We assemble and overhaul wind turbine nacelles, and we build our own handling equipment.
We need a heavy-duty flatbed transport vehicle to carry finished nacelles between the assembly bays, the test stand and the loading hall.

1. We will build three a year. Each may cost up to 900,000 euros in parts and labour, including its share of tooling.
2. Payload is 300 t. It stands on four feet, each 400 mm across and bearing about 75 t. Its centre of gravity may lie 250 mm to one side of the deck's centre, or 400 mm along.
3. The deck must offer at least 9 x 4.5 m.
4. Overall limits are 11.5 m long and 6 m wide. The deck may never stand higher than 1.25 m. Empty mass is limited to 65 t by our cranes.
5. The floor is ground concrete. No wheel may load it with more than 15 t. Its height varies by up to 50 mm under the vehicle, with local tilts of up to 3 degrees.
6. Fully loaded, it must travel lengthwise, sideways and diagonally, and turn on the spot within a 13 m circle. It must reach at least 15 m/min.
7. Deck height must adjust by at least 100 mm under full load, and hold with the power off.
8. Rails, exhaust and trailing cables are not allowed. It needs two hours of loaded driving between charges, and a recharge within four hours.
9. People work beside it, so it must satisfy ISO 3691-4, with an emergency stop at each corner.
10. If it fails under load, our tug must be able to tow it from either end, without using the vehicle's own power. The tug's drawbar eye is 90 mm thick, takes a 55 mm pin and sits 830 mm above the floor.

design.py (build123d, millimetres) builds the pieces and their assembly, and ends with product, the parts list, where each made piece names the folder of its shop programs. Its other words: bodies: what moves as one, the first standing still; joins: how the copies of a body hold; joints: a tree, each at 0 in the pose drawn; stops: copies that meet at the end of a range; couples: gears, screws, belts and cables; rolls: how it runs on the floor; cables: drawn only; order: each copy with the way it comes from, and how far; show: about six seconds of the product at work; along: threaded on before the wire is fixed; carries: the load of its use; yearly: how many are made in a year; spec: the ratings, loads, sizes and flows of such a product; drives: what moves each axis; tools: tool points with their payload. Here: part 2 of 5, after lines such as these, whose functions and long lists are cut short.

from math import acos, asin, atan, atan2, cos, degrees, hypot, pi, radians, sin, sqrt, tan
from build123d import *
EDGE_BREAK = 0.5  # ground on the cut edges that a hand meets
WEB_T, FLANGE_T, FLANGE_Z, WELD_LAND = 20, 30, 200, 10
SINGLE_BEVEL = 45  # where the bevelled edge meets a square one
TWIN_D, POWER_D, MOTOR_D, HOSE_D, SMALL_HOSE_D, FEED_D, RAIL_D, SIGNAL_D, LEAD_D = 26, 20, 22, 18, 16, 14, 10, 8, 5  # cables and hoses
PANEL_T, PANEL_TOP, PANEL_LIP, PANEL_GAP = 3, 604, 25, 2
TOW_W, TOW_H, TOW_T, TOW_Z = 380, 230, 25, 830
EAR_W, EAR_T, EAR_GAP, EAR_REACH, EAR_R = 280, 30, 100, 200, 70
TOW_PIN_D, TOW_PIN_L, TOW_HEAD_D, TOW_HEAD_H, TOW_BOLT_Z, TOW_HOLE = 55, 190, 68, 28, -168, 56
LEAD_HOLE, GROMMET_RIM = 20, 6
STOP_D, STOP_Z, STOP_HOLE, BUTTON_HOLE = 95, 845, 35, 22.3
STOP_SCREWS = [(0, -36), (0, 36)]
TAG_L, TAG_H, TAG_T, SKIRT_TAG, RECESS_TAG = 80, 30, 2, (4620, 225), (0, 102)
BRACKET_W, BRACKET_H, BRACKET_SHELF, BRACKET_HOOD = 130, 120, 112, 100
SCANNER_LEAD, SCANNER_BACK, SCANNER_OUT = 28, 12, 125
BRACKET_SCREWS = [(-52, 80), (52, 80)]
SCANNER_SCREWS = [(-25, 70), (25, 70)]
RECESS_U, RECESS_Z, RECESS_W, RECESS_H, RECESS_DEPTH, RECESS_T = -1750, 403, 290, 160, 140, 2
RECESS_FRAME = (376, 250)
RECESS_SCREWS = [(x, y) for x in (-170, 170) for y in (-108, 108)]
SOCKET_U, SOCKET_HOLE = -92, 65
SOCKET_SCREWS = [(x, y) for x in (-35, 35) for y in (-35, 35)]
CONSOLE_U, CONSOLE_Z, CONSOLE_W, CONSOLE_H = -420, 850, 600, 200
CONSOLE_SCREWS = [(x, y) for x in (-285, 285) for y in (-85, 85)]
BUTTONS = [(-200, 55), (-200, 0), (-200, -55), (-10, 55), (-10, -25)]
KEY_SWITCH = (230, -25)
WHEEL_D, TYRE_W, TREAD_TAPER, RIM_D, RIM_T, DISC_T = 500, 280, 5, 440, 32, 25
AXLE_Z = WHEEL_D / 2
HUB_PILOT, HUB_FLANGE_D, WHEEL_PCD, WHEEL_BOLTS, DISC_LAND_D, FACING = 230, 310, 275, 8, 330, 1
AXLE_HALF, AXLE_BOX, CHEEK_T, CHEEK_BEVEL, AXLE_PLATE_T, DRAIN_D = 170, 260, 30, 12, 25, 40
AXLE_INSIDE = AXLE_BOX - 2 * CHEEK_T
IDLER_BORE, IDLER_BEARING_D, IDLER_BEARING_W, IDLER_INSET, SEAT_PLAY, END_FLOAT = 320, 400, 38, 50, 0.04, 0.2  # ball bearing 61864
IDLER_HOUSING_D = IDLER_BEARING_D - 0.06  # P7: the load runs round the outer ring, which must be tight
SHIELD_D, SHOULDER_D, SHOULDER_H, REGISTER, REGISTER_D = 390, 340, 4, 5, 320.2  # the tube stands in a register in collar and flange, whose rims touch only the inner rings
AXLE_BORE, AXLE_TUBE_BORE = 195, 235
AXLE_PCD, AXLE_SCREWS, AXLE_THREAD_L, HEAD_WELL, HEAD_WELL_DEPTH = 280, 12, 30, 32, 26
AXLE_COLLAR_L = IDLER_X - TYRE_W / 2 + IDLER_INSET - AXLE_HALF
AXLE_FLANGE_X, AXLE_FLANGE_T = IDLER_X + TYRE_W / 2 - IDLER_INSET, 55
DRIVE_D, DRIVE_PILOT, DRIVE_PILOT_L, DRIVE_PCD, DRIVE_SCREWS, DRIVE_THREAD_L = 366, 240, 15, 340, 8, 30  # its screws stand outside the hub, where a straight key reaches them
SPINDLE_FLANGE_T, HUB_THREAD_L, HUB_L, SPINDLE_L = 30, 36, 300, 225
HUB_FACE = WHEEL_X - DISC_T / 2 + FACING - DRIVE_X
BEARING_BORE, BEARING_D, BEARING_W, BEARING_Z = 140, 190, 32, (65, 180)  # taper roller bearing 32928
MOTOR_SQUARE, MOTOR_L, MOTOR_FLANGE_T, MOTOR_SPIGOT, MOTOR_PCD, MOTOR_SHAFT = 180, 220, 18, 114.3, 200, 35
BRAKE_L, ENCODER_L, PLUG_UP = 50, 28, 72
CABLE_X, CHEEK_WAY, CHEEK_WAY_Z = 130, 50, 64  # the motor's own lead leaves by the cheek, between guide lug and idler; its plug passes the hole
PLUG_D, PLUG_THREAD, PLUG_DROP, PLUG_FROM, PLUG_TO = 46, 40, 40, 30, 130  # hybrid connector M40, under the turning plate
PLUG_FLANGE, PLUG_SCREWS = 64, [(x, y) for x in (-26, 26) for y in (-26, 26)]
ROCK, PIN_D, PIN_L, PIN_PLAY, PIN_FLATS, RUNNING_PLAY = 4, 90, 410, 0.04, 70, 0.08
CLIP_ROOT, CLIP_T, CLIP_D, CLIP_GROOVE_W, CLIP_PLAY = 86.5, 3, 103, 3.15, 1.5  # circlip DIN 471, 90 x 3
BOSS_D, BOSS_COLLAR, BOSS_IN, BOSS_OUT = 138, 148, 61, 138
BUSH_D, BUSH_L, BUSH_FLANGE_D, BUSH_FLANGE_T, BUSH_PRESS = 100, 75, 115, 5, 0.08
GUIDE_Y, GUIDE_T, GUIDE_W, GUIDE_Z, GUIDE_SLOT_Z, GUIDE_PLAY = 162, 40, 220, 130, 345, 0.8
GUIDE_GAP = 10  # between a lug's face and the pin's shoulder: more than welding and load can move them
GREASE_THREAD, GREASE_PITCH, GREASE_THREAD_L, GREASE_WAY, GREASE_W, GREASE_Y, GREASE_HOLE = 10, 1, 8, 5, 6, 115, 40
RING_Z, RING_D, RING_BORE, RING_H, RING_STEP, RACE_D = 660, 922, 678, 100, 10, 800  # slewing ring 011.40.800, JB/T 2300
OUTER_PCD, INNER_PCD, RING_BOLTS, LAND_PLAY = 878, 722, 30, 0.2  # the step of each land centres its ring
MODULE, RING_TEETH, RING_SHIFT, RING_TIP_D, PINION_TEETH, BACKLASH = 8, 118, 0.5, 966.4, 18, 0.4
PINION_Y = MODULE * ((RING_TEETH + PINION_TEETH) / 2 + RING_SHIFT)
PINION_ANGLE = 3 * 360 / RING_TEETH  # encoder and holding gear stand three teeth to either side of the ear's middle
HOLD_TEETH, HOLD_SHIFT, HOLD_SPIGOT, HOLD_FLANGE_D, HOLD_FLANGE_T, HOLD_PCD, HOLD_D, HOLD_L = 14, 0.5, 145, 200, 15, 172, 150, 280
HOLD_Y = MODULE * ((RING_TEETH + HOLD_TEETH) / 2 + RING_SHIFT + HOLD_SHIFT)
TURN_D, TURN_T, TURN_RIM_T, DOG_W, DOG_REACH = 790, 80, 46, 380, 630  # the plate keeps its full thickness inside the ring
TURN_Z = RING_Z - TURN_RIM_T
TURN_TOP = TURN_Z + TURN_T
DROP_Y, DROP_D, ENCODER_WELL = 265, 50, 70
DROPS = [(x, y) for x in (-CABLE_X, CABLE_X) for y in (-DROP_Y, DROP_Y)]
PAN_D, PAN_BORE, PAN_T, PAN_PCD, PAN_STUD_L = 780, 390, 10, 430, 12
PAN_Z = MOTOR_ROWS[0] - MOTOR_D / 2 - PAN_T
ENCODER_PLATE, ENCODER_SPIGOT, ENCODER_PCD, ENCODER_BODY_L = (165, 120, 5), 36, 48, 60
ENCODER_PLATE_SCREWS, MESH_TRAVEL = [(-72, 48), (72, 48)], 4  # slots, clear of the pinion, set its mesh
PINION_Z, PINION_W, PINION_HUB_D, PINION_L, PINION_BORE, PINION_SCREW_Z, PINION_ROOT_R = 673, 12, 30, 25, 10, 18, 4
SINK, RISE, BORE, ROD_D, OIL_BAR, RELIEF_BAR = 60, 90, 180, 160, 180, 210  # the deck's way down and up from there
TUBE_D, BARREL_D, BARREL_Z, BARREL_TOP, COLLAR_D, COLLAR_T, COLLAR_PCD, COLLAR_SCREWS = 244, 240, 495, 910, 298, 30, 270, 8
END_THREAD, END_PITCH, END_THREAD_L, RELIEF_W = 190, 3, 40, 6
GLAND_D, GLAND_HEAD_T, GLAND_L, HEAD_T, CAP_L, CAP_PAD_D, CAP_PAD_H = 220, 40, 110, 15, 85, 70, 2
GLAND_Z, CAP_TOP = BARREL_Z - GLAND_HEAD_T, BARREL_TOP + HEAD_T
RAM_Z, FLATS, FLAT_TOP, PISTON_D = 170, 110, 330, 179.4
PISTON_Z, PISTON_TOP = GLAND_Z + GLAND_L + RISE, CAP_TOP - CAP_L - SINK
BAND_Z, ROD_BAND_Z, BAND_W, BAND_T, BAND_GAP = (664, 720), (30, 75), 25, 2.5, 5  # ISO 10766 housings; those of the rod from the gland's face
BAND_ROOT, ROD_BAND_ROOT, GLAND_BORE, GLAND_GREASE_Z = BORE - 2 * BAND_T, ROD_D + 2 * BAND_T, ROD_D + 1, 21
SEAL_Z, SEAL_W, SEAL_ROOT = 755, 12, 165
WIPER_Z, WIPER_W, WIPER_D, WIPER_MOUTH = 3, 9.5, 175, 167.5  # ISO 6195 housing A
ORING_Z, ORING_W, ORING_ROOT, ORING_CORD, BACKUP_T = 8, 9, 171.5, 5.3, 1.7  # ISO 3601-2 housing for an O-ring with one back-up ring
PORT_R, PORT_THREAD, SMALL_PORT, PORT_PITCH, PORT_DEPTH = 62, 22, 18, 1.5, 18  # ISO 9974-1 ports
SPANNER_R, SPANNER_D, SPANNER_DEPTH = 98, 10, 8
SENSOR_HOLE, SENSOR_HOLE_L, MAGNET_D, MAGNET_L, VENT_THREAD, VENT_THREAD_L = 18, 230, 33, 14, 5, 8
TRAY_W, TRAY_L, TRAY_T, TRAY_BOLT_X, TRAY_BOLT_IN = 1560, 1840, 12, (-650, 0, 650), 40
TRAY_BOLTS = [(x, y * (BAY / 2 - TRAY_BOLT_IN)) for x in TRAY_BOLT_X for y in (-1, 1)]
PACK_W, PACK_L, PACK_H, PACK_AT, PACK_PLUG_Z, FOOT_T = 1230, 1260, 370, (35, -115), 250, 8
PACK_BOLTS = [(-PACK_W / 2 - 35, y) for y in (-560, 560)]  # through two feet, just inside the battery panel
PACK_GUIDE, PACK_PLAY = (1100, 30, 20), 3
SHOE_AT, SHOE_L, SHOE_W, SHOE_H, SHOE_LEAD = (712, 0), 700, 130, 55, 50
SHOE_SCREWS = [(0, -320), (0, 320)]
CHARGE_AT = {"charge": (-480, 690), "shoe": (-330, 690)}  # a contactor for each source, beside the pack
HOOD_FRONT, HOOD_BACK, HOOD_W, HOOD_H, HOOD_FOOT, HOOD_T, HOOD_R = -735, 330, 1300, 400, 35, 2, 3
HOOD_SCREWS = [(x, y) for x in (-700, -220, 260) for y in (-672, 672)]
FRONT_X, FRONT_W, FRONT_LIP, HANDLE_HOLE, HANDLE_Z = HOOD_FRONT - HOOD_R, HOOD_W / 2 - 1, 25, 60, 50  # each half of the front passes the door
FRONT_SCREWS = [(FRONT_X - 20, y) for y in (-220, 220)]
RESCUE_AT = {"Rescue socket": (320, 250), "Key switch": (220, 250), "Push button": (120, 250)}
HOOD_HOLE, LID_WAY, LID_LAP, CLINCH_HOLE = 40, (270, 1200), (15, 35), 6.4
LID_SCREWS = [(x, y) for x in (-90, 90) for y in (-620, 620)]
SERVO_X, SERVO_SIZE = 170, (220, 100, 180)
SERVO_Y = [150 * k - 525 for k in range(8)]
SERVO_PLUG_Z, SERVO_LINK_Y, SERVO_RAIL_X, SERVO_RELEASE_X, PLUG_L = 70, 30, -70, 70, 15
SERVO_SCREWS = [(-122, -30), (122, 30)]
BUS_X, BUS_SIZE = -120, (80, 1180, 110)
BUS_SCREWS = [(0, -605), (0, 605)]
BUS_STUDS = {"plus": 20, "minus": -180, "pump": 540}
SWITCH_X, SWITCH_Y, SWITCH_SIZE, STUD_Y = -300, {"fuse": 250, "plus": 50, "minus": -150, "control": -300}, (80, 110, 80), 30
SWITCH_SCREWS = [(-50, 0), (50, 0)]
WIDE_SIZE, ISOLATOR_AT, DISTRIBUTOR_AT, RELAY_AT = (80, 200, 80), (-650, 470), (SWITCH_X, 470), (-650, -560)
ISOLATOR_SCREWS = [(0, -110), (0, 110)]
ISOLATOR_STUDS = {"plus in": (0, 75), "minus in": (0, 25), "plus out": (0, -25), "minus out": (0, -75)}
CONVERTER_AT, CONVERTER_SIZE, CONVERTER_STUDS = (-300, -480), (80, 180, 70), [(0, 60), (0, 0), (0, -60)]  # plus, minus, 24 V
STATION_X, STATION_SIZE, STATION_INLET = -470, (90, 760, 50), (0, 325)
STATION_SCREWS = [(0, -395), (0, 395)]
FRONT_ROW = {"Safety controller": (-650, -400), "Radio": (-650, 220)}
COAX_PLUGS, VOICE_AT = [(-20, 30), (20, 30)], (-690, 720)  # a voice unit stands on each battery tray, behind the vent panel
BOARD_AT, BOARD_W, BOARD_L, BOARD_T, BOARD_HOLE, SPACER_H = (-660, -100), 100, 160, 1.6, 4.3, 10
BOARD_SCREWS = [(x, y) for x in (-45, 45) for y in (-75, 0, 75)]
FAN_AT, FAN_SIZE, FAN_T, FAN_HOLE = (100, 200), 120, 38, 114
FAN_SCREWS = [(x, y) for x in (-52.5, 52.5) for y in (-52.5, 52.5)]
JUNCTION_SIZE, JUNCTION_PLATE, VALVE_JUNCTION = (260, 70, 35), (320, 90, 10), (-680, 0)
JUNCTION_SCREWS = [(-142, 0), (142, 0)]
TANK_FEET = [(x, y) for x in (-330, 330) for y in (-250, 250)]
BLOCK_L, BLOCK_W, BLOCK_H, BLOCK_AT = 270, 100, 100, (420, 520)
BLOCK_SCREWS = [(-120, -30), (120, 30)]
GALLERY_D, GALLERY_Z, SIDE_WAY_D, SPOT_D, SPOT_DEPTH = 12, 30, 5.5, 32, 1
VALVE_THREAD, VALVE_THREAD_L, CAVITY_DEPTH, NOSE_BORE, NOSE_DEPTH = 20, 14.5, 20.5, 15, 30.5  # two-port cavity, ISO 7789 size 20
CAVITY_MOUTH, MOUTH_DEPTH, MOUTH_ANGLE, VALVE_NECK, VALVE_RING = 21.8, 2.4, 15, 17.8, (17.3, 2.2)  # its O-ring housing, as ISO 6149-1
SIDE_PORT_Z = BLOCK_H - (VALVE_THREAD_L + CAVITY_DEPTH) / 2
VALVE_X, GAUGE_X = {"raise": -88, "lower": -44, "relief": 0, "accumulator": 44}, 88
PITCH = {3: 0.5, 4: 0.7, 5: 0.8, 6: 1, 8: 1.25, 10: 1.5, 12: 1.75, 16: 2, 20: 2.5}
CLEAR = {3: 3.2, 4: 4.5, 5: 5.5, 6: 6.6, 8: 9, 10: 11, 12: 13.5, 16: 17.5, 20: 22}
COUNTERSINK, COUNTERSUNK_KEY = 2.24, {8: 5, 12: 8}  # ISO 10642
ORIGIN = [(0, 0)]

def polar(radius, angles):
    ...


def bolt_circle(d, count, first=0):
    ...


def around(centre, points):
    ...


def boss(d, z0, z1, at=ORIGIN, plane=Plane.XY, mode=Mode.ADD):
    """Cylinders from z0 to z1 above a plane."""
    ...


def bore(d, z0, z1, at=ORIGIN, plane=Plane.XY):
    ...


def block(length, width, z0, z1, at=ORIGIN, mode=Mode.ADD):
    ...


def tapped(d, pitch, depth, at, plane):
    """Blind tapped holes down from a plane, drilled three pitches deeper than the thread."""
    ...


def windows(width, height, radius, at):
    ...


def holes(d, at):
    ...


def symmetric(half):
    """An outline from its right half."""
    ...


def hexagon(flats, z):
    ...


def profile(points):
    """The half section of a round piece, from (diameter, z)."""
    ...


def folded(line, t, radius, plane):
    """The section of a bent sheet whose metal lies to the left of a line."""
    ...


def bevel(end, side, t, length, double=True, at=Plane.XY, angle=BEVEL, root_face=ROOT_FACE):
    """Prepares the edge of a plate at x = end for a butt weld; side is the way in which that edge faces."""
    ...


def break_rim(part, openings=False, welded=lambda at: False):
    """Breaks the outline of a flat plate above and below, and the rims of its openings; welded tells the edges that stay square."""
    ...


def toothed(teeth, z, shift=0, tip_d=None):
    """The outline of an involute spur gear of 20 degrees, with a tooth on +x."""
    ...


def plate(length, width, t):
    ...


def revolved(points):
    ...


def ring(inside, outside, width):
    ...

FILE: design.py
def make_tow_plate():
    with BuildPart() as part:
        with BuildSketch():
            RectangleRounded(TOW_W, TOW_H, 10)
        extrude(amount=TOW_T)
        break_rim(part, welded=lambda at: at.Z < EDGE_BREAK)
    return part.part


def make_tow_ear():
    lean = atan2(EAR_W / 2, EAR_REACH) - asin(EAR_R / hypot(EAR_W / 2, EAR_REACH))
    touch = (EAR_R * cos(lean), EAR_REACH + EAR_R * sin(lean))
    with BuildPart() as part:
        with BuildSketch():
            symmetric([(EAR_W / 2, 0), touch])
            with Locations((0, EAR_REACH)):
                Circle(EAR_R)
            holes(TOW_HOLE, [(0, EAR_REACH)])
        extrude(amount=EAR_T)
        break_rim(part, welded=lambda at: at.Y < EDGE_BREAK)
    return part.part


TOW_PIN_PROFILE = [(TOW_PIN_D - 8, -TOW_PIN_L), (TOW_PIN_D, 4 - TOW_PIN_L), (TOW_PIN_D, 0), (TOW_HEAD_D, 0), (TOW_HEAD_D, TOW_HEAD_H - 3), (TOW_HEAD_D - 6, TOW_HEAD_H)]


def make_tow_pin():
    with BuildPart() as part:
        revolve(profile([(0, -TOW_PIN_L), *TOW_PIN_PROFILE, (0, TOW_HEAD_H)]), Axis.Z)
        bore(CLEAR[8], -TOW_PIN_D, TOW_PIN_D, [(0, TOW_BOLT_Z)], Plane.YZ)
    return part.part


def make_scanner_bracket():
    line = [(0, BRACKET_SHELF), (0, 0), (BRACKET_H, 0), (BRACKET_H, BRACKET_HOOD)]
    with BuildPart() as part:
        extrude(folded(line, PANEL_T, PANEL_T, Plane.YZ), BRACKET_W / 2, both=True)
        bore(CLEAR[5], 0, PANEL_T, BRACKET_SCREWS)
        bore(LEAD_HOLE, 0, PANEL_T, [(0, SCANNER_LEAD)])
        bore(CLEAR[5], -PANEL_T, 0, SCANNER_SCREWS, Plane.XZ)
    return part.part


def make_recess_frame():
    with BuildPart() as part:
        with BuildSketch():
            RectangleRounded(*RECESS_FRAME, 8)
            windows(RECESS_W, RECESS_H, 2, ORIGIN)
        extrude(amount=PANEL_T)
        chamfer(part.faces().sort_by(Axis.Z)[-1].edges(), EDGE_BREAK)
        bore(CLEAR[5], 0, PANEL_T, RECESS_SCREWS)
    return part.part


def make_recess_box():
    half, back = RECESS_H / 2 + RECESS_T, -RECESS_DEPTH - RECESS_T
    with BuildPart() as part:
        extrude(folded([(-half, 0), (-half, back), (half, back), (half, 0)], RECESS_T, RECESS_T, Plane.YZ), RECESS_W / 2, both=True)
        bore(SOCKET_HOLE, back, -RECESS_DEPTH, [(SOCKET_U, 0)])
        bore(CLEAR[4], back, -RECESS_DEPTH, around((SOCKET_U, 0), SOCKET_SCREWS))
    return part.part


def make_recess_cheek():
    return plate(RECESS_DEPTH + RECESS_T, RECESS_H + 2 * RECESS_T, RECESS_T)


def make_stop_plate():
    with BuildPart() as part:
        with BuildSketch():
            Circle(STOP_D / 2)
            holes(BUTTON_HOLE, ORIGIN)
            holes(CLEAR[4], STOP_SCREWS)
        extrude(amount=PANEL_T)
    return part.part


def make_type_plate():
    with BuildPart() as part:
        with BuildSketch():
            RectangleRounded(TAG_L, TAG_H, 8)
        extrude(amount=TAG_T)
    return part.part


def make_button_panel():
    with BuildPart() as part:
        with BuildSketch():
            RectangleRounded(CONSOLE_W, CONSOLE_H, 6)
            holes(BUTTON_HOLE, [*BUTTONS, KEY_SWITCH])
            holes(CLEAR[6], CONSOLE_SCREWS)
        extrude(amount=PANEL_T)
        break_rim(part)
    return part.part


# ======================================== Swivel ========================================

COLLAR_HOLES = bolt_circle(COLLAR_PCD, COLLAR_SCREWS, 22.5)
TURN_HUB_D = RING_BORE - LAND_PLAY
PAN_SCREWS = bolt_circle(PAN_PCD, 4)
ENCODER_AT, HOLD_AT = Rot(0, 0, -PINION_ANGLE) * Pos(0, PINION_Y), Rot(0, 0, PINION_ANGLE) * Pos(0, HOLD_Y)
HOLD_SCREWS = bolt_circle(HOLD_PCD, 6)
MOTOR_DROPS = [(CABLE_X, DROP_Y), (-CABLE_X, -DROP_Y)]


def plan(at, points=ORIGIN):
    return [tuple((at * Pos(p)).position)[:2] for p in points]


def make_turning_plate():
    with BuildPart() as part:
        with BuildSketch() as sketch:
            Circle(TURN_D / 2)
            Rectangle(DOG_W, DOG_REACH, align=(Align.CENTER, Align.MIN))  # the ear: the stop, and the seat of encoder and holding gear
            fillet(sketch.vertices().group_by(Axis.Y)[-1], 20)
        extrude(amount=TURN_RIM_T)
        boss(TURN_HUB_D, TURN_RIM_T, TURN_T)
        chamfer(part.edges().group_by(Axis.Z)[-1], 1)
        bore(BARREL_D, 0, TURN_T)
        bore(DROP_D, 0, TURN_T, DROPS)
        bore(ENCODER_WELL, 0, TURN_RIM_T, plan(ENCODER_AT))
        bore(HOLD_SPIGOT, 0, TURN_RIM_T, plan(HOLD_AT))
        bore(12, 0, TURN_RIM_T, plan(HOLD_AT, HOLD_SCREWS))
        bore(20, 0, TURN_RIM_T, bolt_circle(INNER_PCD, RING_BOLTS))
        bore(CLEAR[12], 0, TURN_T, COLLAR_HOLES)
        tapped(6, PITCH[6], 14, plan(ENCODER_AT, ENCODER_PLATE_SCREWS), Plane.XY.offset(TURN_RIM_T))
        tapped(8, PITCH[8], PAN_STUD_L + 4, PAN_SCREWS, Plane.XY.offset(TURN_T))
        tapped(4, PITCH[4], 10, [(x, -y) for at in MOTOR_DROPS for x, y in around(at, PLUG_SCREWS)], Plane(Rot(180, 0, 0)))
    return part.part


def make_cable_pan():
    """Cables and hose wind on it like a clock spring, above the ring's bolts and the seat's edge."""
    with BuildPart() as part:
        with BuildSketch():
            Circle(PAN_D / 2)
            holes(PAN_BORE, ORIGIN)
        extrude(amount=PAN_T)
        with Locations(*[(x, y, PAN_T) for x, y in PAN_SCREWS]):
            CounterSinkHole(CLEAR[8] / 2, 8 * COUNTERSINK / 2, counter_sink_angle=90)
    return part.part


GUIDE_SLOT = PIN_FLATS + GUIDE_PLAY
GUIDE_CLAMPS = [(x, y) for x in (-75, 75) for y in (GUIDE_SLOT_Z + 90, TURN_Z - 60)]  # for the clamping screws on the mill


def make_guide_lug():
    with BuildPart() as part:
        with BuildSketch() as sketch:
            symmetric([(GUIDE_W / 2 - 25, GUIDE_Z), (GUIDE_W / 2, GUIDE_SLOT_Z), (GUIDE_W / 2, TURN_Z)])
            with Locations((0, GUIDE_Z)):
                SlotCenterToCenter(2 * (GUIDE_SLOT_Z - GUIDE_Z), GUIDE_SLOT, rotation=90, mode=Mode.SUBTRACT)
            chamfer(sketch.vertices().group_by(Axis.Y)[0], 6)
            holes(GREASE_HOLE, [(0, GLAND_Z + GLAND_GREASE_Z)])  # for the grease gun
        extrude(amount=GUIDE_T)
        bore(CLEAR[8], 0, GUIDE_T, GUIDE_CLAMPS)
    return part.part


ENCODER_SCREWS = bolt_circle(ENCODER_PCD, 3, 90)


def make_encoder_plate():
    length, width, t = ENCODER_PLATE
    with BuildPart() as part:
        with BuildSketch():
            RectangleRounded(length, width, 8)
            holes(ENCODER_SPIGOT + 0.3, ORIGIN)
            holes(CLEAR[4], ENCODER_SCREWS)
            with Locations(*ENCODER_PLATE_SCREWS):
                SlotCenterToCenter(MESH_TRAVEL, CLEAR[6], rotation=90, mode=Mode.SUBTRACT)
        extrude(amount=t)
    return part.part


def make_encoder_pinion():
    with BuildPart() as part:
        extrude(toothed(PINION_TEETH, 0), PINION_W, dir=(0, 0, 1))
        roots = part.edges().filter_by(Axis.Z).group_by(lambda edge: round(hypot(edge.center().X, edge.center().Y), 1))[0]
        fillet(roots, PINION_ROOT_R)
        boss(PINION_HUB_D, PINION_W, PINION_L)
        bore(PINION_BORE, 0, PINION_L)
        bore(4, -PINION_HUB_D, 0, [(0, PINION_SCREW_Z)], Plane.YZ)
    return part.part


# ======================================== Cylinder ========================================
# Profiles are (diameter, z) and rise; barrel and ram are drawn at their heights above the floor.

NOSE_D, RELIEF_D, NECK_D = BORE - RUNNING_PLAY, END_THREAD + 1, END_THREAD - 5
COLLAR_Z, VENT_HEIGHT = TURN_Z - COLLAR_T, GLAND_Z + GLAND_L + 5
BARREL_OUTSIDE = [(TUBE_D - 2, BARREL_Z), (TUBE_D, BARREL_Z + 1), (TUBE_D, COLLAR_Z), (BARREL_D - 0.1, COLLAR_Z), (BARREL_D - 0.1, BARREL_TOP - 2), (BARREL_D - 4, BARREL_TOP)]
BORE_FROM, BORE_TO = BARREL_Z + END_THREAD_L + RELIEF_W, BARREL_TOP - END_THREAD_L - RELIEF_W


def make_barrel():
    with BuildPart() as part:
        lead_in = [(BORE + 3, BORE_TO), (BORE, BORE_TO - 4), (BORE, BORE_FROM + 4), (BORE + 3, BORE_FROM)]
        revolve(profile([*BARREL_OUTSIDE, (BORE + 3, BARREL_TOP), *lead_in, (BORE + 3, BARREL_Z)]), Axis.Z)
        for end, step in ((BARREL_Z, BORE_FROM), (BARREL_TOP, BORE_TO)):
            bore(END_THREAD, end, step)
        bore(RELIEF_D, BORE_FROM - RELIEF_W, BORE_FROM)
        bore(RELIEF_D, BORE_TO, BORE_TO + RELIEF_W)
        bore(VENT_THREAD - PITCH[VENT_THREAD], 0, TUBE_D / 2, [(0, VENT_HEIGHT)], Plane.YZ)  # the rod side breathes here
        bore(VENT_THREAD, TUBE_D / 2 - VENT_THREAD_L, TUBE_D / 2, [(0, VENT_HEIGHT)], Plane.YZ)
    return part.part


def make_barrel_collar():
    with BuildPart() as part:
        revolve(profile([(BARREL_D + 1, 0), (COLLAR_D, 0), (COLLAR_D, COLLAR_T), (BARREL_D, COLLAR_T), (BARREL_D, 0.5)]), Axis.Z)
        bore(12, 0, COLLAR_T, COLLAR_HOLES)
    return part.part


def plug_outside(head_d, head_t, length):
    """Gland and cap, from the head's outer face: head, thread and the nose that centres in the bore."""
    end = head_t + END_THREAD_L - 2
    return [(head_d - 2, 0), (head_d, 1), (head_d, head_t), (END_THREAD, head_t), (END_THREAD, end - 2), (END_THREAD - 4, end),
            (NOSE_D, end), (NOSE_D, length - 1.5), (NOSE_D - 3, length)]


def groove(root, top, z, width):
    revolve(profile([(root, z), (top, z), (top, z + width), (root, z + width)]), Axis.Z, mode=Mode.SUBTRACT)


SPANNER_HOLES = polar(SPANNER_R, (90, 270))
GLAND_OUTSIDE = plug_outside(GLAND_D, GLAND_HEAD_T, GLAND_L)
GLAND_INSIDE = [(WIPER_MOUTH, 0), (WIPER_MOUTH, WIPER_Z + WIPER_W), (GLAND_BORE, WIPER_Z + WIPER_W), (GLAND_BORE, GLAND_L - 1), (GLAND_BORE + 2, GLAND_L)]
GLAND_GROOVES = [(ROD_BAND_ROOT, GLAND_GREASE_Z - GREASE_W / 2, GREASE_W), *[(ROD_BAND_ROOT, z, BAND_W) for z in ROD_BAND_Z]]


def make_gland():
    """The rod runs in two greased bands and doesn't touch the iron. The nipple's hole is drilled after a trial fit, to face a guide lug."""
    with BuildPart() as part:
        revolve(profile([*GLAND_OUTSIDE, *reversed(GLAND_INSIDE)]), Axis.Z)
        groove(NECK_D, END_THREAD, GLAND_HEAD_T, RELIEF_W)
        for root, z, width in [(WIPER_D, WIPER_Z, WIPER_W), *GLAND_GROOVES]:
            groove(root, ROD_D, z, width)
        bore(SPANNER_D, 0, SPANNER_DEPTH, SPANNER_HOLES)
        bore(GREASE_WAY, 0, GLAND_D / 2, [(0, GLAND_GREASE_Z)], Plane.XZ)
        tapped(GREASE_THREAD, GREASE_PITCH, GREASE_THREAD_L, [(0, GLAND_GREASE_Z)], Plane.XZ.offset(GLAND_D / 2))
    return part.part


ORING_GROOVE_Z = CAP_L - ORING_Z - ORING_W
CAP_OUTSIDE = [*plug_outside(BARREL_D - 2, HEAD_T, CAP_L - CAP_PAD_H), (CAP_PAD_D, CAP_L - CAP_PAD_H), (CAP_PAD_D, CAP_L)]


def make_cap():
    """Its outer face is z = 0. The piston stops on a pad, so that oil still reaches its face."""
    face = Plane(Rot(180, 0, 0))
    with BuildPart() as part:
        revolve(profile([(0, 0), *CAP_OUTSIDE, (0, CAP_L)]), Axis.Z)
        groove(NECK_D, END_THREAD, HEAD_T, RELIEF_W)
        groove(ORING_ROOT, BORE, ORING_GROOVE_Z, ORING_W)
        for thread, at in ((SMALL_PORT, ORIGIN), (PORT_THREAD, [(PORT_R, 0)])):
            bore(thread - PORT_PITCH, 0, CAP_L, at)
            bore(thread, -PORT_DEPTH, 0, at, face)
        bore(SPANNER_D, 0, SPANNER_DEPTH, SPANNER_HOLES)
    return part.part


ROD_SIZE, ROD_RELIEF_D, ROD_RELIEF_W = ROD_D - RUNNING_PLAY, ROD_D - 1, 4
RAM_PROFILE = [(ROD_SIZE - 6, RAM_Z), (ROD_SIZE, RAM_Z + 6), (ROD_SIZE, PISTON_Z), (PISTON_D, PISTON_Z), (PISTON_D, PISTON_TOP - 4), (PISTON_D - 3, PISTON_TOP)]


def make_ram():
    with BuildPart() as part:
        revolve(profile([(0, RAM_Z), *RAM_PROFILE, (0, PISTON_TOP)]), Axis.Z)
        for z in BAND_Z:
            groove(BAND_ROOT, BORE, z, BAND_W)
        groove(SEAL_ROOT, BORE, SEAL_Z, SEAL_W)
        groove(ROD_RELIEF_D, ROD_D, PISTON_Z - ROD_RELIEF_W, ROD_RELIEF_W)
        bore(SENSOR_HOLE, PISTON_TOP - SENSOR_HOLE_L, PISTON_TOP)
        bore(MAGNET_D, PISTON_TOP - MAGNET_L, PISTON_TOP)
        block(ROD_D, ROD_D, RAM_Z, FLAT_TOP, [(0, side * (FLATS + ROD_D) / 2) for side in (-1, 1)], Mode.SUBTRACT)
        bore(PIN_D, -FLATS, FLATS, [(0, AXLE_Z)], Plane.XZ)
        bore(16, RAM_Z, AXLE_Z)  # for the pin's set screw
    return part.part


# ======================================== Rocker and wheels ========================================

BUSH_OUTSIDE = [(BUSH_D - 1, -BUSH_L), (BUSH_D + BUSH_PRESS, 2 - BUSH_L), (BUSH_D + BUSH_PRESS, 0), (BUSH_FLANGE_D, 0), (BUSH_FLANGE_D, BUSH_FLANGE_T)]
PIN_SIZE = PIN_D - PIN_PLAY
BUSH_BORE = PIN_SIZE + RUNNING_PLAY + BUSH_PRESS  # it closes to its running fit as the bush is pressed in
BUSH_INSIDE = [(PIN_D + 2, -BUSH_L), (BUSH_BORE, 1 - BUSH_L), (BUSH_BORE, BUSH_FLANGE_T - 1), (PIN_D + 2, BUSH_FLANGE_T)]
BUSH_GROOVE = (PIN_D + 3, BOSS_IN - GREASE_Y - GREASE_W / 2, GREASE_W)


def make_rocker_bush():  # one in each boss of the axle box, far enough apart to bear the wheels' torque
    with BuildPart() as part:
        revolve(profile([*BUSH_OUTSIDE, *reversed(BUSH_INSIDE)]), Axis.Z)
        groove(BUSH_GROOVE[0], PIN_D, *BUSH_GROOVE[1:])
    return part.part


PIN_PROFILE = [(PIN_SIZE - 6, -PIN_L / 2), (PIN_SIZE, 3 - PIN_L / 2), (PIN_SIZE, PIN_L / 2 - 3), (PIN_SIZE - 6, PIN_L / 2)]
PIN_SHOULDER, PIN_ROOT_R, PIN_WAY_L = GUIDE_Y - GUIDE_GAP, 0.5, PIN_L / 2 - GREASE_Y + GREASE_WAY
CLIP_Y = BOSS_OUT + CLIP_PLAY
PIN_ENDS = [Plane((0, 0, end * PIN_L / 2), (1, 0, 0), (0, 0, end)) for end in (-1, 1)]


def make_rocker_pin():
    """A push fit in the ram's foot, between two circlips. The guide lugs turn its flats into line, and then a set screw takes up its play"""
    with BuildPart() as part:
        revolve(profile([(0, -PIN_L / 2), *PIN_PROFILE, (0, PIN_L / 2)]), Axis.Z)
        for end in (-1, 1):
            block(PIN_D, PIN_D, end * PIN_SHOULDER, end * PIN_L, [(side * (PIN_FLATS + PIN_D) / 2, 0) for side in (-1, 1)], Mode.SUBTRACT)
        fillet(part.edges().filter_by(Axis.Y).filter_by_position(Axis.Z, -GUIDE_Y, GUIDE_Y), PIN_ROOT_R)
        for end in (-1, 1):
            groove(CLIP_ROOT, PIN_D, end * CLIP_Y, end * CLIP_GROOVE_W)
        for face in PIN_ENDS:
            bore(GREASE_THREAD - GREASE_PITCH, -PIN_WAY_L, 0, plane=face)
            bore(GREASE_THREAD, -GREASE_THREAD_L, 0, plane=face)
        bore(GREASE_WAY, 0, PIN_D, [(0, -GREASE_Y), (0, GREASE_Y)], Plane.YZ)
    return part.part


BOSS_L = BOSS_OUT - BOSS_IN
BOSS_OUTSIDE = [(BOSS_D - 2, 0), (BOSS_D, 1), (BOSS_D, AXLE_BOX / 2 - BOSS_IN), (BOSS_COLLAR, AXLE_BOX / 2 - BOSS_IN), (BOSS_COLLAR, BOSS_L)]
BOSS_INSIDE = [(BUSH_D + 2, 0), (BUSH_D, 1), (BUSH_D, BOSS_L - 1), (BUSH_D + 2, BOSS_L)]

def make_pin_boss():
    return revolved([*BOSS_OUTSIDE, *reversed(BOSS_INSIDE)])


# The box's plates have their outer faces on z = 0. Floor and roofs are welded right through to the collars; the cheeks take a groove weld and a fillet.
def make_axle_cheek():
    with BuildPart() as part:
        block(2 * AXLE_HALF, AXLE_BOX, 0, CHEEK_T)
        for side in (-1, 1):
            bevel(side * AXLE_HALF, side, CHEEK_T, AXLE_BOX, double=False, angle=SINGLE_BEVEL, root_face=CHEEK_T - CHEEK_BEVEL)
        bore(BOSS_D + 3, 0, CHEEK_T)
        bore(CHEEK_WAY, 0, CHEEK_T, [(CABLE_X, CHEEK_WAY_Z)])
    return part.part


def make_axle_floor():
    with BuildPart() as part:
        block(2 * AXLE_HALF, AXLE_INSIDE, 0, AXLE_PLATE_T)
        for side in (-1, 1):
            bevel(side * AXLE_HALF, side, AXLE_PLATE_T, AXLE_BOX, double=False, angle=SINGLE_BEVEL)
        bore(DRAIN_D, 0, AXLE_PLATE_T)
    return part.part


ROOF_TOP = AXLE_BOX / 2 - WELD_LAND
ROCK_STOP_X = (ROD_SIZE / 2 + ROOF_TOP * sin(radians(ROCK))) / cos(radians(ROCK))


def make_axle_roof():  # its inner edge meets the ram and stops the rocker
    with BuildPart() as part:
        with BuildSketch():
            with Locations((ROCK_STOP_X, 0)):
                Rectangle(AXLE_HALF - ROCK_STOP_X, AXLE_INSIDE, align=(Align.MIN, Align.CENTER))
        extrude(amount=AXLE_PLATE_T)
        bevel(AXLE_HALF, 1, AXLE_PLATE_T, AXLE_BOX, double=False, angle=SINGLE_BEVEL)
    return part.part


DRIVE_HOLES, AXLE_HOLES = bolt_circle(DRIVE_PCD, DRIVE_SCREWS, 180 / DRIVE_SCREWS), bolt_circle(AXLE_PCD, AXLE_SCREWS, 180 / AXLE_SCREWS)
IDLER_SEAT_D = IDLER_BORE - SEAT_PLAY
AXLE_TUBE_X = AXLE_HALF + AXLE_COLLAR_L - REGISTER
AXLE_TUBE_L = AXLE_FLANGE_X + REGISTER - AXLE_TUBE_X


def make_axle_collar():  # closes the axle box and carries the tube
    floor, shield, top = AXLE_COLLAR_L - REGISTER, AXLE_COLLAR_L - SHOULDER_H, AXLE_COLLAR_L
    with BuildPart() as part:
        revolve(profile([(AXLE_BORE, 0), (SHIELD_D, 0), (SHIELD_D, shield), (SHOULDER_D, shield), (SHOULDER_D, top),
                         (REGISTER_D + 2, top), (REGISTER_D, top - 1), (REGISTER_D, floor), (AXLE_BORE, floor)]), Axis.Z)
        tapped(20, PITCH[20], AXLE_THREAD_L, AXLE_HOLES, Plane.XY.offset(floor))
    return part.part


def make_axle_tube():
    """One piece, not welded: both of the idler's bearings sit on it, its length sets their float, and the motor lies in it. Twelve screws clamp it between collar and flange"""
    with BuildPart() as part:
        add(ring(AXLE_TUBE_BORE, IDLER_SEAT_D, AXLE_TUBE_L))
        chamfer(part.edges().filter_by(GeomType.CIRCLE).group_by(SortBy.RADIUS)[-1], 1)
        bore(CLEAR[20], 0, AXLE_TUBE_L, AXLE_HOLES)
    return part.part


def make_axle_flange():  # keeps the idler on and carries the reducer
    top = AXLE_FLANGE_T
    with BuildPart() as part:
        revolve(profile([(DRIVE_PILOT, REGISTER), (REGISTER_D, REGISTER), (REGISTER_D, END_FLOAT + 1), (REGISTER_D + 2, END_FLOAT), (SHOULDER_D, END_FLOAT),
                         (SHOULDER_D, SHOULDER_H), (SHIELD_D, SHOULDER_H), (SHIELD_D, top), (DRIVE_PILOT + 2, top), (DRIVE_PILOT, top - 1)]), Axis.Z)
        bore(CLEAR[20], 0, top, AXLE_HOLES)
        bore(HEAD_WELL, top - HEAD_WELL_DEPTH, top, AXLE_HOLES)
        tapped(16, PITCH[16], DRIVE_THREAD_L, DRIVE_HOLES, Plane.XY.offset(top))
    return part.part


RIM_BORE = RIM_D - 2 * RIM_T


def make_wheel_rim():  # seamless tube; the disc stands in its middle
    return ring(RIM_BORE, RIM_D, TYRE_W)


def make_idler_rim():  # the same tube, faced, with two bearing seats ground in one holding
    with BuildPart() as part:
        add(make_wheel_rim())
        for end, inward in ((0, 1), (TYRE_W, -1)):
            bore(IDLER_BEARING_D + 2, end, end + inward * IDLER_INSET)
            bore(IDLER_HOUSING_D, end, end + inward * (IDLER_INSET + IDLER_BEARING_W))
    return part.part


WHEEL_HOLES = bolt_circle(WHEEL_PCD, WHEEL_BOLTS)
DISC_D = RIM_BORE - 0.1  # cut to suit each batch of tube


def make_wheel_disc():
    with BuildPart() as part:
        revolve(profile([(HUB_PILOT + 2, FACING), (DISC_LAND_D, FACING), (DISC_LAND_D, 0), (DISC_D, 0), (DISC_D, DISC_T), (HUB_PILOT, DISC_T), (HUB_PILOT, FACING + 1)]), Axis.Z)
        bore(CLEAR[20], 0, DISC_T, WHEEL_HOLES)
    return part.part


# ======================================== Trays and cabinets ========================================


def tray(holes_by_size):
    with BuildPart() as part:
        with BuildSketch():
            RectangleRounded(TRAY_W, TRAY_L, 20)
            holes(CLEAR[16], TRAY_BOLTS)
        extrude(amount=TRAY_T)
        break_rim(part)
        for d, at in holes_by_size.items():
            bore(d, 0, TRAY_T, at)
    return part.part


def make_battery_tray():
    return tray({12: around(PACK_AT, PACK_BOLTS), 8: around(SHOE_AT, SHOE_SCREWS), SHOE_LEAD: [SHOE_AT],
                 6: [s for at in (VOICE_AT, *CHARGE_AT.values()) for s in around(at, SWITCH_SCREWS)]})


def make_pack_guide():
    """Two lead the pack in on the truck's forks, and a third stops it; both ends are mitred as lead-ins."""
    length, width, height = PACK_GUIDE
    with BuildPart() as part:
        with BuildSketch():
            symmetric([(length / 2 - width, 0), (length / 2, width)])
        extrude(amount=height)
    return part.part


CABINET_SCREWS = [*HOOD_SCREWS, *around((BUS_X, 0), BUS_SCREWS), *around((STATION_X, 0), STATION_SCREWS), *around(CONVERTER_AT, SWITCH_SCREWS),
                  *around(ISOLATOR_AT, ISOLATOR_SCREWS), *[s for at in (DISTRIBUTOR_AT, RELAY_AT) for s in around(at, SWITCH_SCREWS)],
                  *[s for side in (-1, 1) for s in around((0, side * HOOD_W / 4), FRONT_SCREWS)],
                  *[s for y in SERVO_Y for s in around((SERVO_X, y), SERVO_SCREWS)],
                  *[s for y in SWITCH_Y.values() for s in around((SWITCH_X, y), SWITCH_SCREWS)]]
CONTROL_SCREWS = [s for at in FRONT_ROW.values() for s in around(at, SWITCH_SCREWS)]


def make_drive_tray():
    return tray({6: CABINET_SCREWS})


def make_control_tray():
    return tray({6: CABINET_SCREWS + CONTROL_SCREWS, 4: around(BOARD_AT, BOARD_SCREWS)})


BLOCK_PLACES = [(side * BLOCK_AT[0], end * BLOCK_AT[1]) for side in (-1, 1) for end in (-1, 1)]


def make_pump_tray():
    junctions = [(side * VALVE_JUNCTION[0], along) for side in (-1, 1) for along, _ in JUNCTION_SCREWS]
    return tray({10: TANK_FEET + [s for at in BLOCK_PLACES for s in around(at, BLOCK_SCREWS)], 6: junctions})


ROOF_HOLES = [*around(ISOLATOR_AT, [ISOLATOR_STUDS["plus in"], ISOLATOR_STUDS["minus in"]]), (BUS_X, BUS_STUDS["pump"])]
BACK_HOLES = [(y, SERVO_PLUG_Z) for y in SERVO_Y]


def make_cabinet_hood():
    """Two screwed fronts shut it toward the door; motor cables leave by the back, the others by the roof, and air by the slots in one side."""
    half, reach = HOOD_W / 2, HOOD_T + HOOD_R
    line = [(half + HOOD_FOOT, HOOD_T), (half, HOOD_T), (half, HOOD_H), (-half, HOOD_H), (-half, HOOD_T), (-half - HOOD_FOOT, HOOD_T)]
    back = [(HOOD_BACK, 2), (HOOD_BACK, HOOD_H), (HOOD_BACK - reach - 2, HOOD_H)]
    with BuildPart() as part:
        extrude(folded(line, HOOD_T, HOOD_R, Plane.YZ.offset(HOOD_FRONT)), HOOD_BACK - reach - 2 - HOOD_FRONT)
        extrude(folded(back, HOOD_T, HOOD_R, Plane.XZ), half - reach - 1, both=True)
        with BuildSketch(Plane.XY.offset(HOOD_H)):
            with Locations((STATION_X, 0)):
                RectangleRounded(STATION_SIZE[0], STATION_SIZE[1], 15)
            with Locations((SERVO_X, 0)):
                RectangleRounded(*LID_WAY, 10)
            with Locations(*ROOF_HOLES):
                Circle(HOOD_HOLE / 2)
            with Locations(*around((SERVO_X, 0), LID_SCREWS)):
                Circle(CLINCH_HOLE / 2)
        extrude(amount=-HOOD_T, mode=Mode.SUBTRACT)
        with BuildSketch(Plane.XZ.offset(-half)):
            with Locations((-FAN_AT[0] - 300, FAN_AT[1])), GridLocations(0, 30, 1, 6):
                SlotOverall(300, 10)
        extrude(amount=HOOD_T, mode=Mode.SUBTRACT)
        bore(HOOD_HOLE, HOOD_BACK - HOOD_T, HOOD_BACK, BACK_HOLES, Plane.YZ)
        bore(FAN_HOLE, half - HOOD_T, half, [FAN_AT], Plane.XZ)
        bore(CLEAR[4], half - HOOD_T, half, around(FAN_AT, FAN_SCREWS), Plane.XZ)
        bore(CLEAR[6], 0, HOOD_T, HOOD_SCREWS)
    return part.part


def make_cabinet_front():
    """Its foot is screwed to the tray, and its lip lies on the hood."""
    line = [(FRONT_X - HOOD_T - HOOD_FOOT, 0), (FRONT_X, 0), (FRONT_X, HOOD_H), (HOOD_FRONT + FRONT_LIP, HOOD_H)]
    with BuildPart() as part:
        extrude(folded(line, HOOD_T, HOOD_R, Plane.XZ), FRONT_W / 2, both=True)
        bore(CLEAR[6], 0, HOOD_T, FRONT_SCREWS)
    return part.part


def make_switch_front():
    """The half that the isolator's handle, the rescue socket, its key switch and the lowering button stand through."""
    middle = (-HOOD_W / 4, 0)
    with BuildPart() as part:
        add(make_cabinet_front())
        bore(HANDLE_HOLE, FRONT_X - HOOD_T, FRONT_X, around(middle, [(ISOLATOR_AT[1], HANDLE_Z)]), Plane.YZ)
        bore(BUTTON_HOLE, FRONT_X - HOOD_T, FRONT_X, around(middle, RESCUE_AT.values()), Plane.YZ)
    return part.part


def make_cabinet_lid():
    """Over the servo drives, which are changed through it and the hatch above."""
    with BuildPart() as part:
        with BuildSketch():
            RectangleRounded(*[way + 2 * lap for way, lap in zip(LID_WAY, LID_LAP)], 10)
            holes(CLEAR[5], LID_SCREWS)
        extrude(amount=HOOD_T)
    return part.part


def make_motion_board():
    with BuildPart() as part:
        with BuildSketch():
            Rectangle(BOARD_W, BOARD_L)
            holes(BOARD_HOLE, BOARD_SCREWS)
        extrude(amount=BOARD_T)
    return part.part


# The faces of a valve block, each with +z outward, and the ends and sides with +y upward
BLOCK_TOP = Plane.XY.offset(BLOCK_H)
BLOCK_ENDS = [Plane((end * (BLOCK_L / 2 - SPOT_DEPTH), 0, GALLERY_Z), (0, end, 0), (end, 0, 0)) for end in (-1, 1)]
BLOCK_SIDES = [Plane((x, side * BLOCK_W / 2, SIDE_PORT_Z), (-side, 0, 0), (0, side, 0)) for x, side in zip(VALVE_X.values(), (1, 1, 1, -1))]
BLOCK_THREAD_L = 15
MOUTH_FOOT = CAVITY_MOUTH - 2 * MOUTH_DEPTH * tan(radians(MOUTH_ANGLE))


def make_valve_block():
    """A gallery joins two cylinders; seated valves open it to the pump, the tank and the accumulator, and a relief valve guards it.

    Each valve's nose seals in the reamed bore, between the side port and the gallery, and its O-ring in the tapered housing at the mouth.
    """
    cavities, gauge = [(x, 0) for x in VALVE_X.values()], [(GAUGE_X, 0)]
    with BuildPart() as part:
        block(BLOCK_L, BLOCK_W, 0, BLOCK_H)
        bore(GALLERY_D, -BLOCK_L, 0, plane=BLOCK_ENDS[0])
        bore(GALLERY_D, GALLERY_Z, BLOCK_H, cavities + gauge)
        for d, depth in ((VALVE_THREAD - PORT_PITCH, CAVITY_DEPTH), (NOSE_BORE, NOSE_DEPTH)):
            bore(d, -depth, 0, cavities, BLOCK_TOP)
            with Locations(*[BLOCK_TOP * Pos(*at, -depth) for at in cavities]):
                Cone(0, d / 2, d / 2 * tan(radians(31)), align=(Align.CENTER, Align.CENTER, Align.MAX), mode=Mode.SUBTRACT)
        with Locations(*[BLOCK_TOP * Pos(*at, -MOUTH_DEPTH) for at in cavities]):
            Cone(MOUTH_FOOT / 2, CAVITY_MOUTH / 2, MOUTH_DEPTH, align=(Align.CENTER, Align.CENTER, Align.MIN), mode=Mode.SUBTRACT)
            Cone(0, MOUTH_FOOT / 2, MOUTH_FOOT / 2, align=(Align.CENTER, Align.CENTER, Align.MAX), mode=Mode.SUBTRACT)
        for face in BLOCK_ENDS:  # the sawn ends are spot faced for the seals
            bore(SPOT_D, 0, SPOT_DEPTH, plane=face)
        bore(VALVE_THREAD, -VALVE_THREAD_L, 0, cavities, BLOCK_TOP)
        tapped(SMALL_PORT, PORT_PITCH, BLOCK_THREAD_L, gauge, BLOCK_TOP)
        for face in BLOCK_ENDS + BLOCK_SIDES:
            tapped(SMALL_PORT, PORT_PITCH, BLOCK_THREAD_L, ORIGIN, face)
        for face in BLOCK_SIDES:
            bore(SIDE_WAY_D, -BLOCK_W / 2, 0, plane=face)
        bore(CLEAR[10], 0, BLOCK_H, BLOCK_SCREWS)
    return part.part


# ======================================== Bought: running gear ========================================


def make_tread():
    return revolved([(RIM_D + 0.04, 0), (WHEEL_D, TREAD_TAPER), (WHEEL_D, TYRE_W - TREAD_TAPER), (RIM_D + 0.04, TYRE_W)])


def make_outer_ring():
    with BuildPart() as part:
        extrude(toothed(RING_TEETH, RING_STEP, RING_SHIFT, RING_TIP_D), RING_H - 2 * RING_STEP, dir=(0, 0, 1))
        boss(RING_D, RING_H - RING_STEP, RING_H)
        chamfer(part.edges().group_by(Axis.Z)[-1], 1)
        bore(RACE_D + 0.1, 0, RING_H)
        revolve(profile([(RACE_D, 22), (RACE_D + 56, 50), (RACE_D, 78)]), Axis.Z, mode=Mode.SUBTRACT)
        bore(20, RING_H - 42, RING_H, bolt_circle(OUTER_PCD, RING_BOLTS))
    return part.part


def make_inner_ring():
    """With its row of balls as one ridge"""
    top = RING_H - RING_STEP
    with BuildPart() as part:
        revolve(profile([(RING_BORE + 2, 0), (RACE_D, 0), (RACE_D, 22.05), (RACE_D + 55.9, 50), (RACE_D, 77.95), (RACE_D, top), (RING_BORE, top), (RING_BORE, 1)]), Axis.Z)
        bore(CLEAR[20], 0, top, bolt_circle(INNER_PCD, RING_BOLTS))
    return part.part


# The wheel drive is drawn along z, from the face that bears on the axle flange.
MOTOR_HOLES = bolt_circle(MOTOR_PCD, 4, 45)
SUN_D, SUN_FROM, SLEEVE_TO, SHAFT_L, KEY_W = 50, -8, 72, 79, 10
SEAL_FROM = SPINDLE_FLANGE_T + 5


def make_reducer_spindle():
    pilot = DRIVE_PILOT - RUNNING_PLAY
    with BuildPart() as part:
        revolve(profile([(MOTOR_SPIGOT, -DRIVE_PILOT_L), (pilot - 2, -DRIVE_PILOT_L), (pilot, 1 - DRIVE_PILOT_L), (pilot, 0), (DRIVE_D, 0),
                         (DRIVE_D, SPINDLE_FLANGE_T), (BEARING_BORE + 20, SPINDLE_FLANGE_T), (BEARING_BORE + 20, BEARING_Z[0]), (BEARING_BORE, BEARING_Z[0]),
                         (BEARING_BORE, BEARING_Z[1] + BEARING_W), (BEARING_BORE + 20, BEARING_Z[1] + BEARING_W), (BEARING_BORE + 20, SPINDLE_L),
                         (SUN_D + 0.1, SPINDLE_L), (SUN_D + 0.1, SUN_FROM - 2), (MOTOR_SPIGOT, SUN_FROM - 2)]), Axis.Z)
        bore(CLEAR[16], 0, SPINDLE_FLANGE_T, DRIVE_HOLES)
        bore(12, -DRIVE_PILOT_L, 22 - DRIVE_PILOT_L, MOTOR_HOLES)
    return part.part


def make_reducer_hub():
    pilot, inner, outer = HUB_PILOT - RUNNING_PLAY, BEARING_Z[0] + BEARING_W, BEARING_Z[1]
    with BuildPart() as part:
        revolve(profile([(BEARING_D, SEAL_FROM), (DRIVE_PILOT, SEAL_FROM), (DRIVE_PILOT, HUB_FACE - HUB_THREAD_L), (HUB_FLANGE_D, HUB_FACE - HUB_THREAD_L),
                         (HUB_FLANGE_D, HUB_FACE), (pilot, HUB_FACE), (pilot, HUB_FACE + DISC_T + 10), (pilot - 4, HUB_FACE + DISC_T + 14),
                         (pilot - 4, HUB_L - 20), (pilot - 30, HUB_L - 8), (120, HUB_L - 8), (110, HUB_L), (0, HUB_L),
                         (0, HUB_L - 29.5), (SUN_D + 0.2, HUB_L - 29.5), (SUN_D + 0.2, SPINDLE_L + 3), (BEARING_D, SPINDLE_L + 3),
                         (BEARING_D, outer), (BEARING_D - 16, outer), (BEARING_D - 16, inner), (BEARING_D, inner)]), Axis.Z)
        bore(20, HUB_FACE - HUB_THREAD_L, HUB_FACE, WHEEL_HOLES)
    return part.part


def make_sun_shaft():
    with BuildPart() as part:
        boss(SUN_D, SUN_FROM, HUB_L - 30)
        boss(SUN_D + 20, SPINDLE_L + 0.2, SPINDLE_L + 2.8)
        bore(MOTOR_SHAFT, SUN_FROM, SLEEVE_TO)
        block(KEY_W, MOTOR_SHAFT / 2 + 3.3, SUN_FROM, SLEEVE_TO, [(0, (MOTOR_SHAFT / 2 + 3.3) / 2)], Mode.SUBTRACT)
    return part.part


def make_bearing_cone():
    return revolved([(BEARING_BORE, 0), (BEARING_D - 10, 0), (BEARING_D - 30, BEARING_W), (BEARING_BORE, BEARING_W)])


def make_bearing_cup():
    return revolved([(BEARING_D - 9.9, 0), (BEARING_D, 0), (BEARING_D, BEARING_W), (BEARING_D - 29.9, BEARING_W)])


def make_hub_seal():
    return revolved([(BEARING_BORE + 20, 4), (BEARING_D - 12, 0), (BEARING_D, 0), (BEARING_D, 15), (BEARING_BORE + 20, 11)])


def idler_race(play):
    """Where the two rings of an idler's bearing meet, with the row of balls as one ridge"""
    d, middle = IDLER_BORE + 30 + play, IDLER_BEARING_W / 2
    return [(d, 0), (d, middle - 12), (d + 24, middle), (d, middle + 12), (d, IDLER_BEARING_W)]


def make_idler_inner_ring():
    return revolved([(IDLER_BORE, IDLER_BEARING_W), (IDLER_BORE, 0), *idler_race(0)])


def make_idler_outer_ring():
    return revolved([(IDLER_BEARING_D, IDLER_BEARING_W), (IDLER_BEARING_D, 0), *idler_race(0.1)])


def make_pin_circlip():
    with BuildPart() as part:
        add(split_ring(CLIP_ROOT, CLIP_D, CLIP_T, 6))
        bore(3.5, 0, CLIP_T, polar((CLIP_ROOT + CLIP_D) / 4, (-9, 9)))
    return part.part


def make_pan_spacer():
    height = PAN_Z - TURN_TOP
    with BuildPart() as part:
        extrude(hexagon(13, 0), height)
        boss(8, -PAN_STUD_L, 0)
        bore(8, height - 16, height)
    return part.part


# The motor is drawn along z, from its flange face.
ROTOR_D, ROTOR_SPAN, TAIL_D = 96, (30 - MOTOR_L, -35), 25
BRAKE_BACK = -MOTOR_L - BRAKE_L


def make_motor_stator():
    with BuildPart() as part:
        block(MOTOR_SQUARE, MOTOR_SQUARE, -MOTOR_FLANGE_T, 0)
        boss(233, -MOTOR_FLANGE_T, 0, mode=Mode.INTERSECT)
        with BuildSketch(Plane.XY.offset(-MOTOR_L)):
            RegularPolygon(MOTOR_SQUARE / 2 - 2, 8, major_radius=False, rotation=22.5)
        extrude(amount=MOTOR_L - MOTOR_FLANGE_T)
        boss(MOTOR_SPIGOT - 0.04, 0, 3)
        boss(28, -MOTOR_L - PLUG_L, -MOTOR_L, [(0, PLUG_UP)])  # the gland of its lead
        bore(ROTOR_D + 2, ROTOR_SPAN[0] - 0.2, ROTOR_SPAN[1] + 0.2)
        bore(MOTOR_SHAFT + 0.06, ROTOR_SPAN[1], 3)
        bore(TAIL_D + 0.06, -MOTOR_L, ROTOR_SPAN[0])
        bore(CLEAR[12], -MOTOR_FLANGE_T, 0, MOTOR_HOLES)
    return part.part


def make_motor_rotor():
    with BuildPart() as part:
        boss(ROTOR_D, *ROTOR_SPAN)
        boss(MOTOR_SHAFT - 0.02, ROTOR_SPAN[1], SHAFT_L)
        boss(TAIL_D, BRAKE_BACK - 12, ROTOR_SPAN[0])
        block(KEY_W - 0.04, 8, 12, SHAFT_L - 4, [(0, MOTOR_SHAFT / 2 - 1)])
    return part.part


def make_motor_brake():
    return revolved([(TAIL_D + 1, -MOTOR_L), (110, -MOTOR_L), (110, BRAKE_BACK + 4), (102, BRAKE_BACK), (TAIL_D + 1, BRAKE_BACK)])


def make_motor_encoder():
    back = BRAKE_BACK - ENCODER_L
    return revolved([(TAIL_D + 1, BRAKE_BACK), (70, BRAKE_BACK), (70, back + 3), (64, back), (0, back), (0, BRAKE_BACK - 14), (TAIL_D + 1, BRAKE_BACK - 14)])


def make_motor_socket():
    """An angled socket, drawn from the turning plate's underside; its neck fills the hole and grips the cable."""
    with BuildPart() as part:
        block(PLUG_FLANGE, PLUG_FLANGE, -LUG_H, 0)
        fillet(part.edges().filter_by(Axis.Z), 4)
        boss(DROP_D - 2, 0, TURN_T)
        boss(PLUG_D, -PLUG_DROP - PLUG_D / 2, -LUG_H)
        boss(PLUG_THREAD, -PLUG_FROM - PLUG_L, 0, [(0, -PLUG_DROP)], Plane.XZ)
        bore(CLEAR[4], -LUG_H, 0, PLUG_SCREWS)
    return part.part


def make_motor_plug():
    length = PLUG_TO - PLUG_FROM
    return revolved([(PLUG_THREAD, 0), (PLUG_D, 0), (PLUG_D, 30), (PLUG_D - 4, 30), (PLUG_D - 4, length - 20), (MOTOR_D + 10, length - 15), (MOTOR_D + 10, length),
                     (0, length), (0, PLUG_L), (PLUG_THREAD, PLUG_L)])


# The holding gear is drawn from the turning plate's underside.
HOLD_SHAFT, HOLD_PINION_Z, HOLD_PINION_W, HOLD_BRAKE_D, HOLD_PLUG = 70, RING_Z + RING_STEP + 2 - TURN_Z, 76, 110, (45, 0)


def make_holding_gear():
    """Its spring brake holds the set at any heading while the drives are dead; with the brake's lever pulled, a crank on the square turns the set."""
    brake = -HOLD_L + BRAKE_L
    with BuildPart() as part:
        revolve(profile([(0, -HOLD_L), (HOLD_BRAKE_D, -HOLD_L), (HOLD_BRAKE_D, brake), (HOLD_D, brake), (HOLD_D, -HOLD_FLANGE_T), (HOLD_FLANGE_D, -HOLD_FLANGE_T),
                         (HOLD_FLANGE_D, 0), (HOLD_SPIGOT - RUNNING_PLAY, 0), (HOLD_SPIGOT - RUNNING_PLAY, TURN_RIM_T - 1), (HOLD_SPIGOT - 2, TURN_RIM_T), (0, TURN_RIM_T)]), Axis.Z)
        block(19, 19, -HOLD_L - 25, -HOLD_L)  # the crank's square; the gears behind it are not drawn
        block(12, 70, 20 - HOLD_L, 26 - HOLD_L, [(0, HOLD_BRAKE_D / 2 + 30)])  # the release lever
        boss(14, -HOLD_L - PLUG_L, -HOLD_L, [HOLD_PLUG])
        bore(HOLD_SHAFT + 0.06, -60, TURN_RIM_T)
        bore(HOLD_SHAFT + 20.4, -60.2, -39.8)
        bore(CLEAR[12], -HOLD_FLANGE_T, 0, HOLD_SCREWS)
    return part.part


def make_holding_pinion():
    with BuildPart() as part:
        extrude(toothed(HOLD_TEETH, HOLD_PINION_Z, HOLD_SHIFT, MODULE * (HOLD_TEETH + 2 + 2 * HOLD_SHIFT)), HOLD_PINION_W, dir=(0, 0, 1))
        boss(HOLD_SHAFT, -40, HOLD_PINION_Z)
        boss(HOLD_SHAFT + 20, -60, -40)
    return part.part


def make_angle_encoder():
    with BuildPart() as part:
        boss(58, 10 - ENCODER_BODY_L, 0)
        boss(14, -ENCODER_BODY_L, 10 - ENCODER_BODY_L)
        boss(ENCODER_SPIGOT, 0, 10)
        bore(PINION_BORE + 0.04, -24, 10)
        bore(30.4, -24.2, -13.8)
        bore(4, -8, 0, ENCODER_SCREWS)
    return part.part


SHAFT_FLAT = 4.5


def make_encoder_shaft():
    with BuildPart() as part:
        boss(PINION_BORE - 0.02, -14, 36)
        boss(30, -24, -14)
        block(PINION_BORE, PINION_BORE, 16, 36, [(SHAFT_FLAT + PINION_BORE / 2, 0)], Mode.SUBTRACT)
    return part.part


def split_ring(inside, outside, width, gap):
    """It is sprung open or shut, slid along, and snaps into its groove."""
    with BuildPart() as part:
        add(ring(inside, outside, width))
        block(outside / 2, gap, 0, width, [(outside / 2, 0)], Mode.SUBTRACT)
    return part.part


def make_guide_band():
    return split_ring(BAND_ROOT, BORE - 0.06, BAND_W - 0.2, BAND_GAP)


def make_rod_band():
    return split_ring(ROD_D + 0.04, ROD_BAND_ROOT, BAND_W - 0.2, BAND_GAP)


def make_piston_seal():
    return revolved([(SEAL_ROOT, 0), (BORE - 1, 0), (BORE + 2.2, 4), (BORE + 2.2, SEAL_W - 5), (BORE - 1, SEAL_W - 1), (SEAL_ROOT, SEAL_W - 1)])


def make_wiper():
    lip = WIPER_MOUTH - 1
    return revolved([(ROD_D - 2, -WIPER_Z), (lip - 3, -WIPER_Z), (lip, 0), (WIPER_D, 0), (WIPER_D, WIPER_W - 0.5), (ROD_D + 2, WIPER_W - 0.5)])


def make_cap_seal():
    with BuildPart() as part:
        Torus((170 + ORING_CORD) / 2, ORING_CORD / 2)
    return part.part


def make_backup_ring():  # on the dry side of the cap's O-ring, where it shuts the gap to the bore
    return ring(ORING_ROOT, BORE, BACKUP_T)


# ======================================== Bought: hydraulics ========================================
STUD_L, NECK_L, SENSOR_PLUG_Z, SENSOR_PLUG_R, COIL_TOP = 12, 3, 50, 32, 90
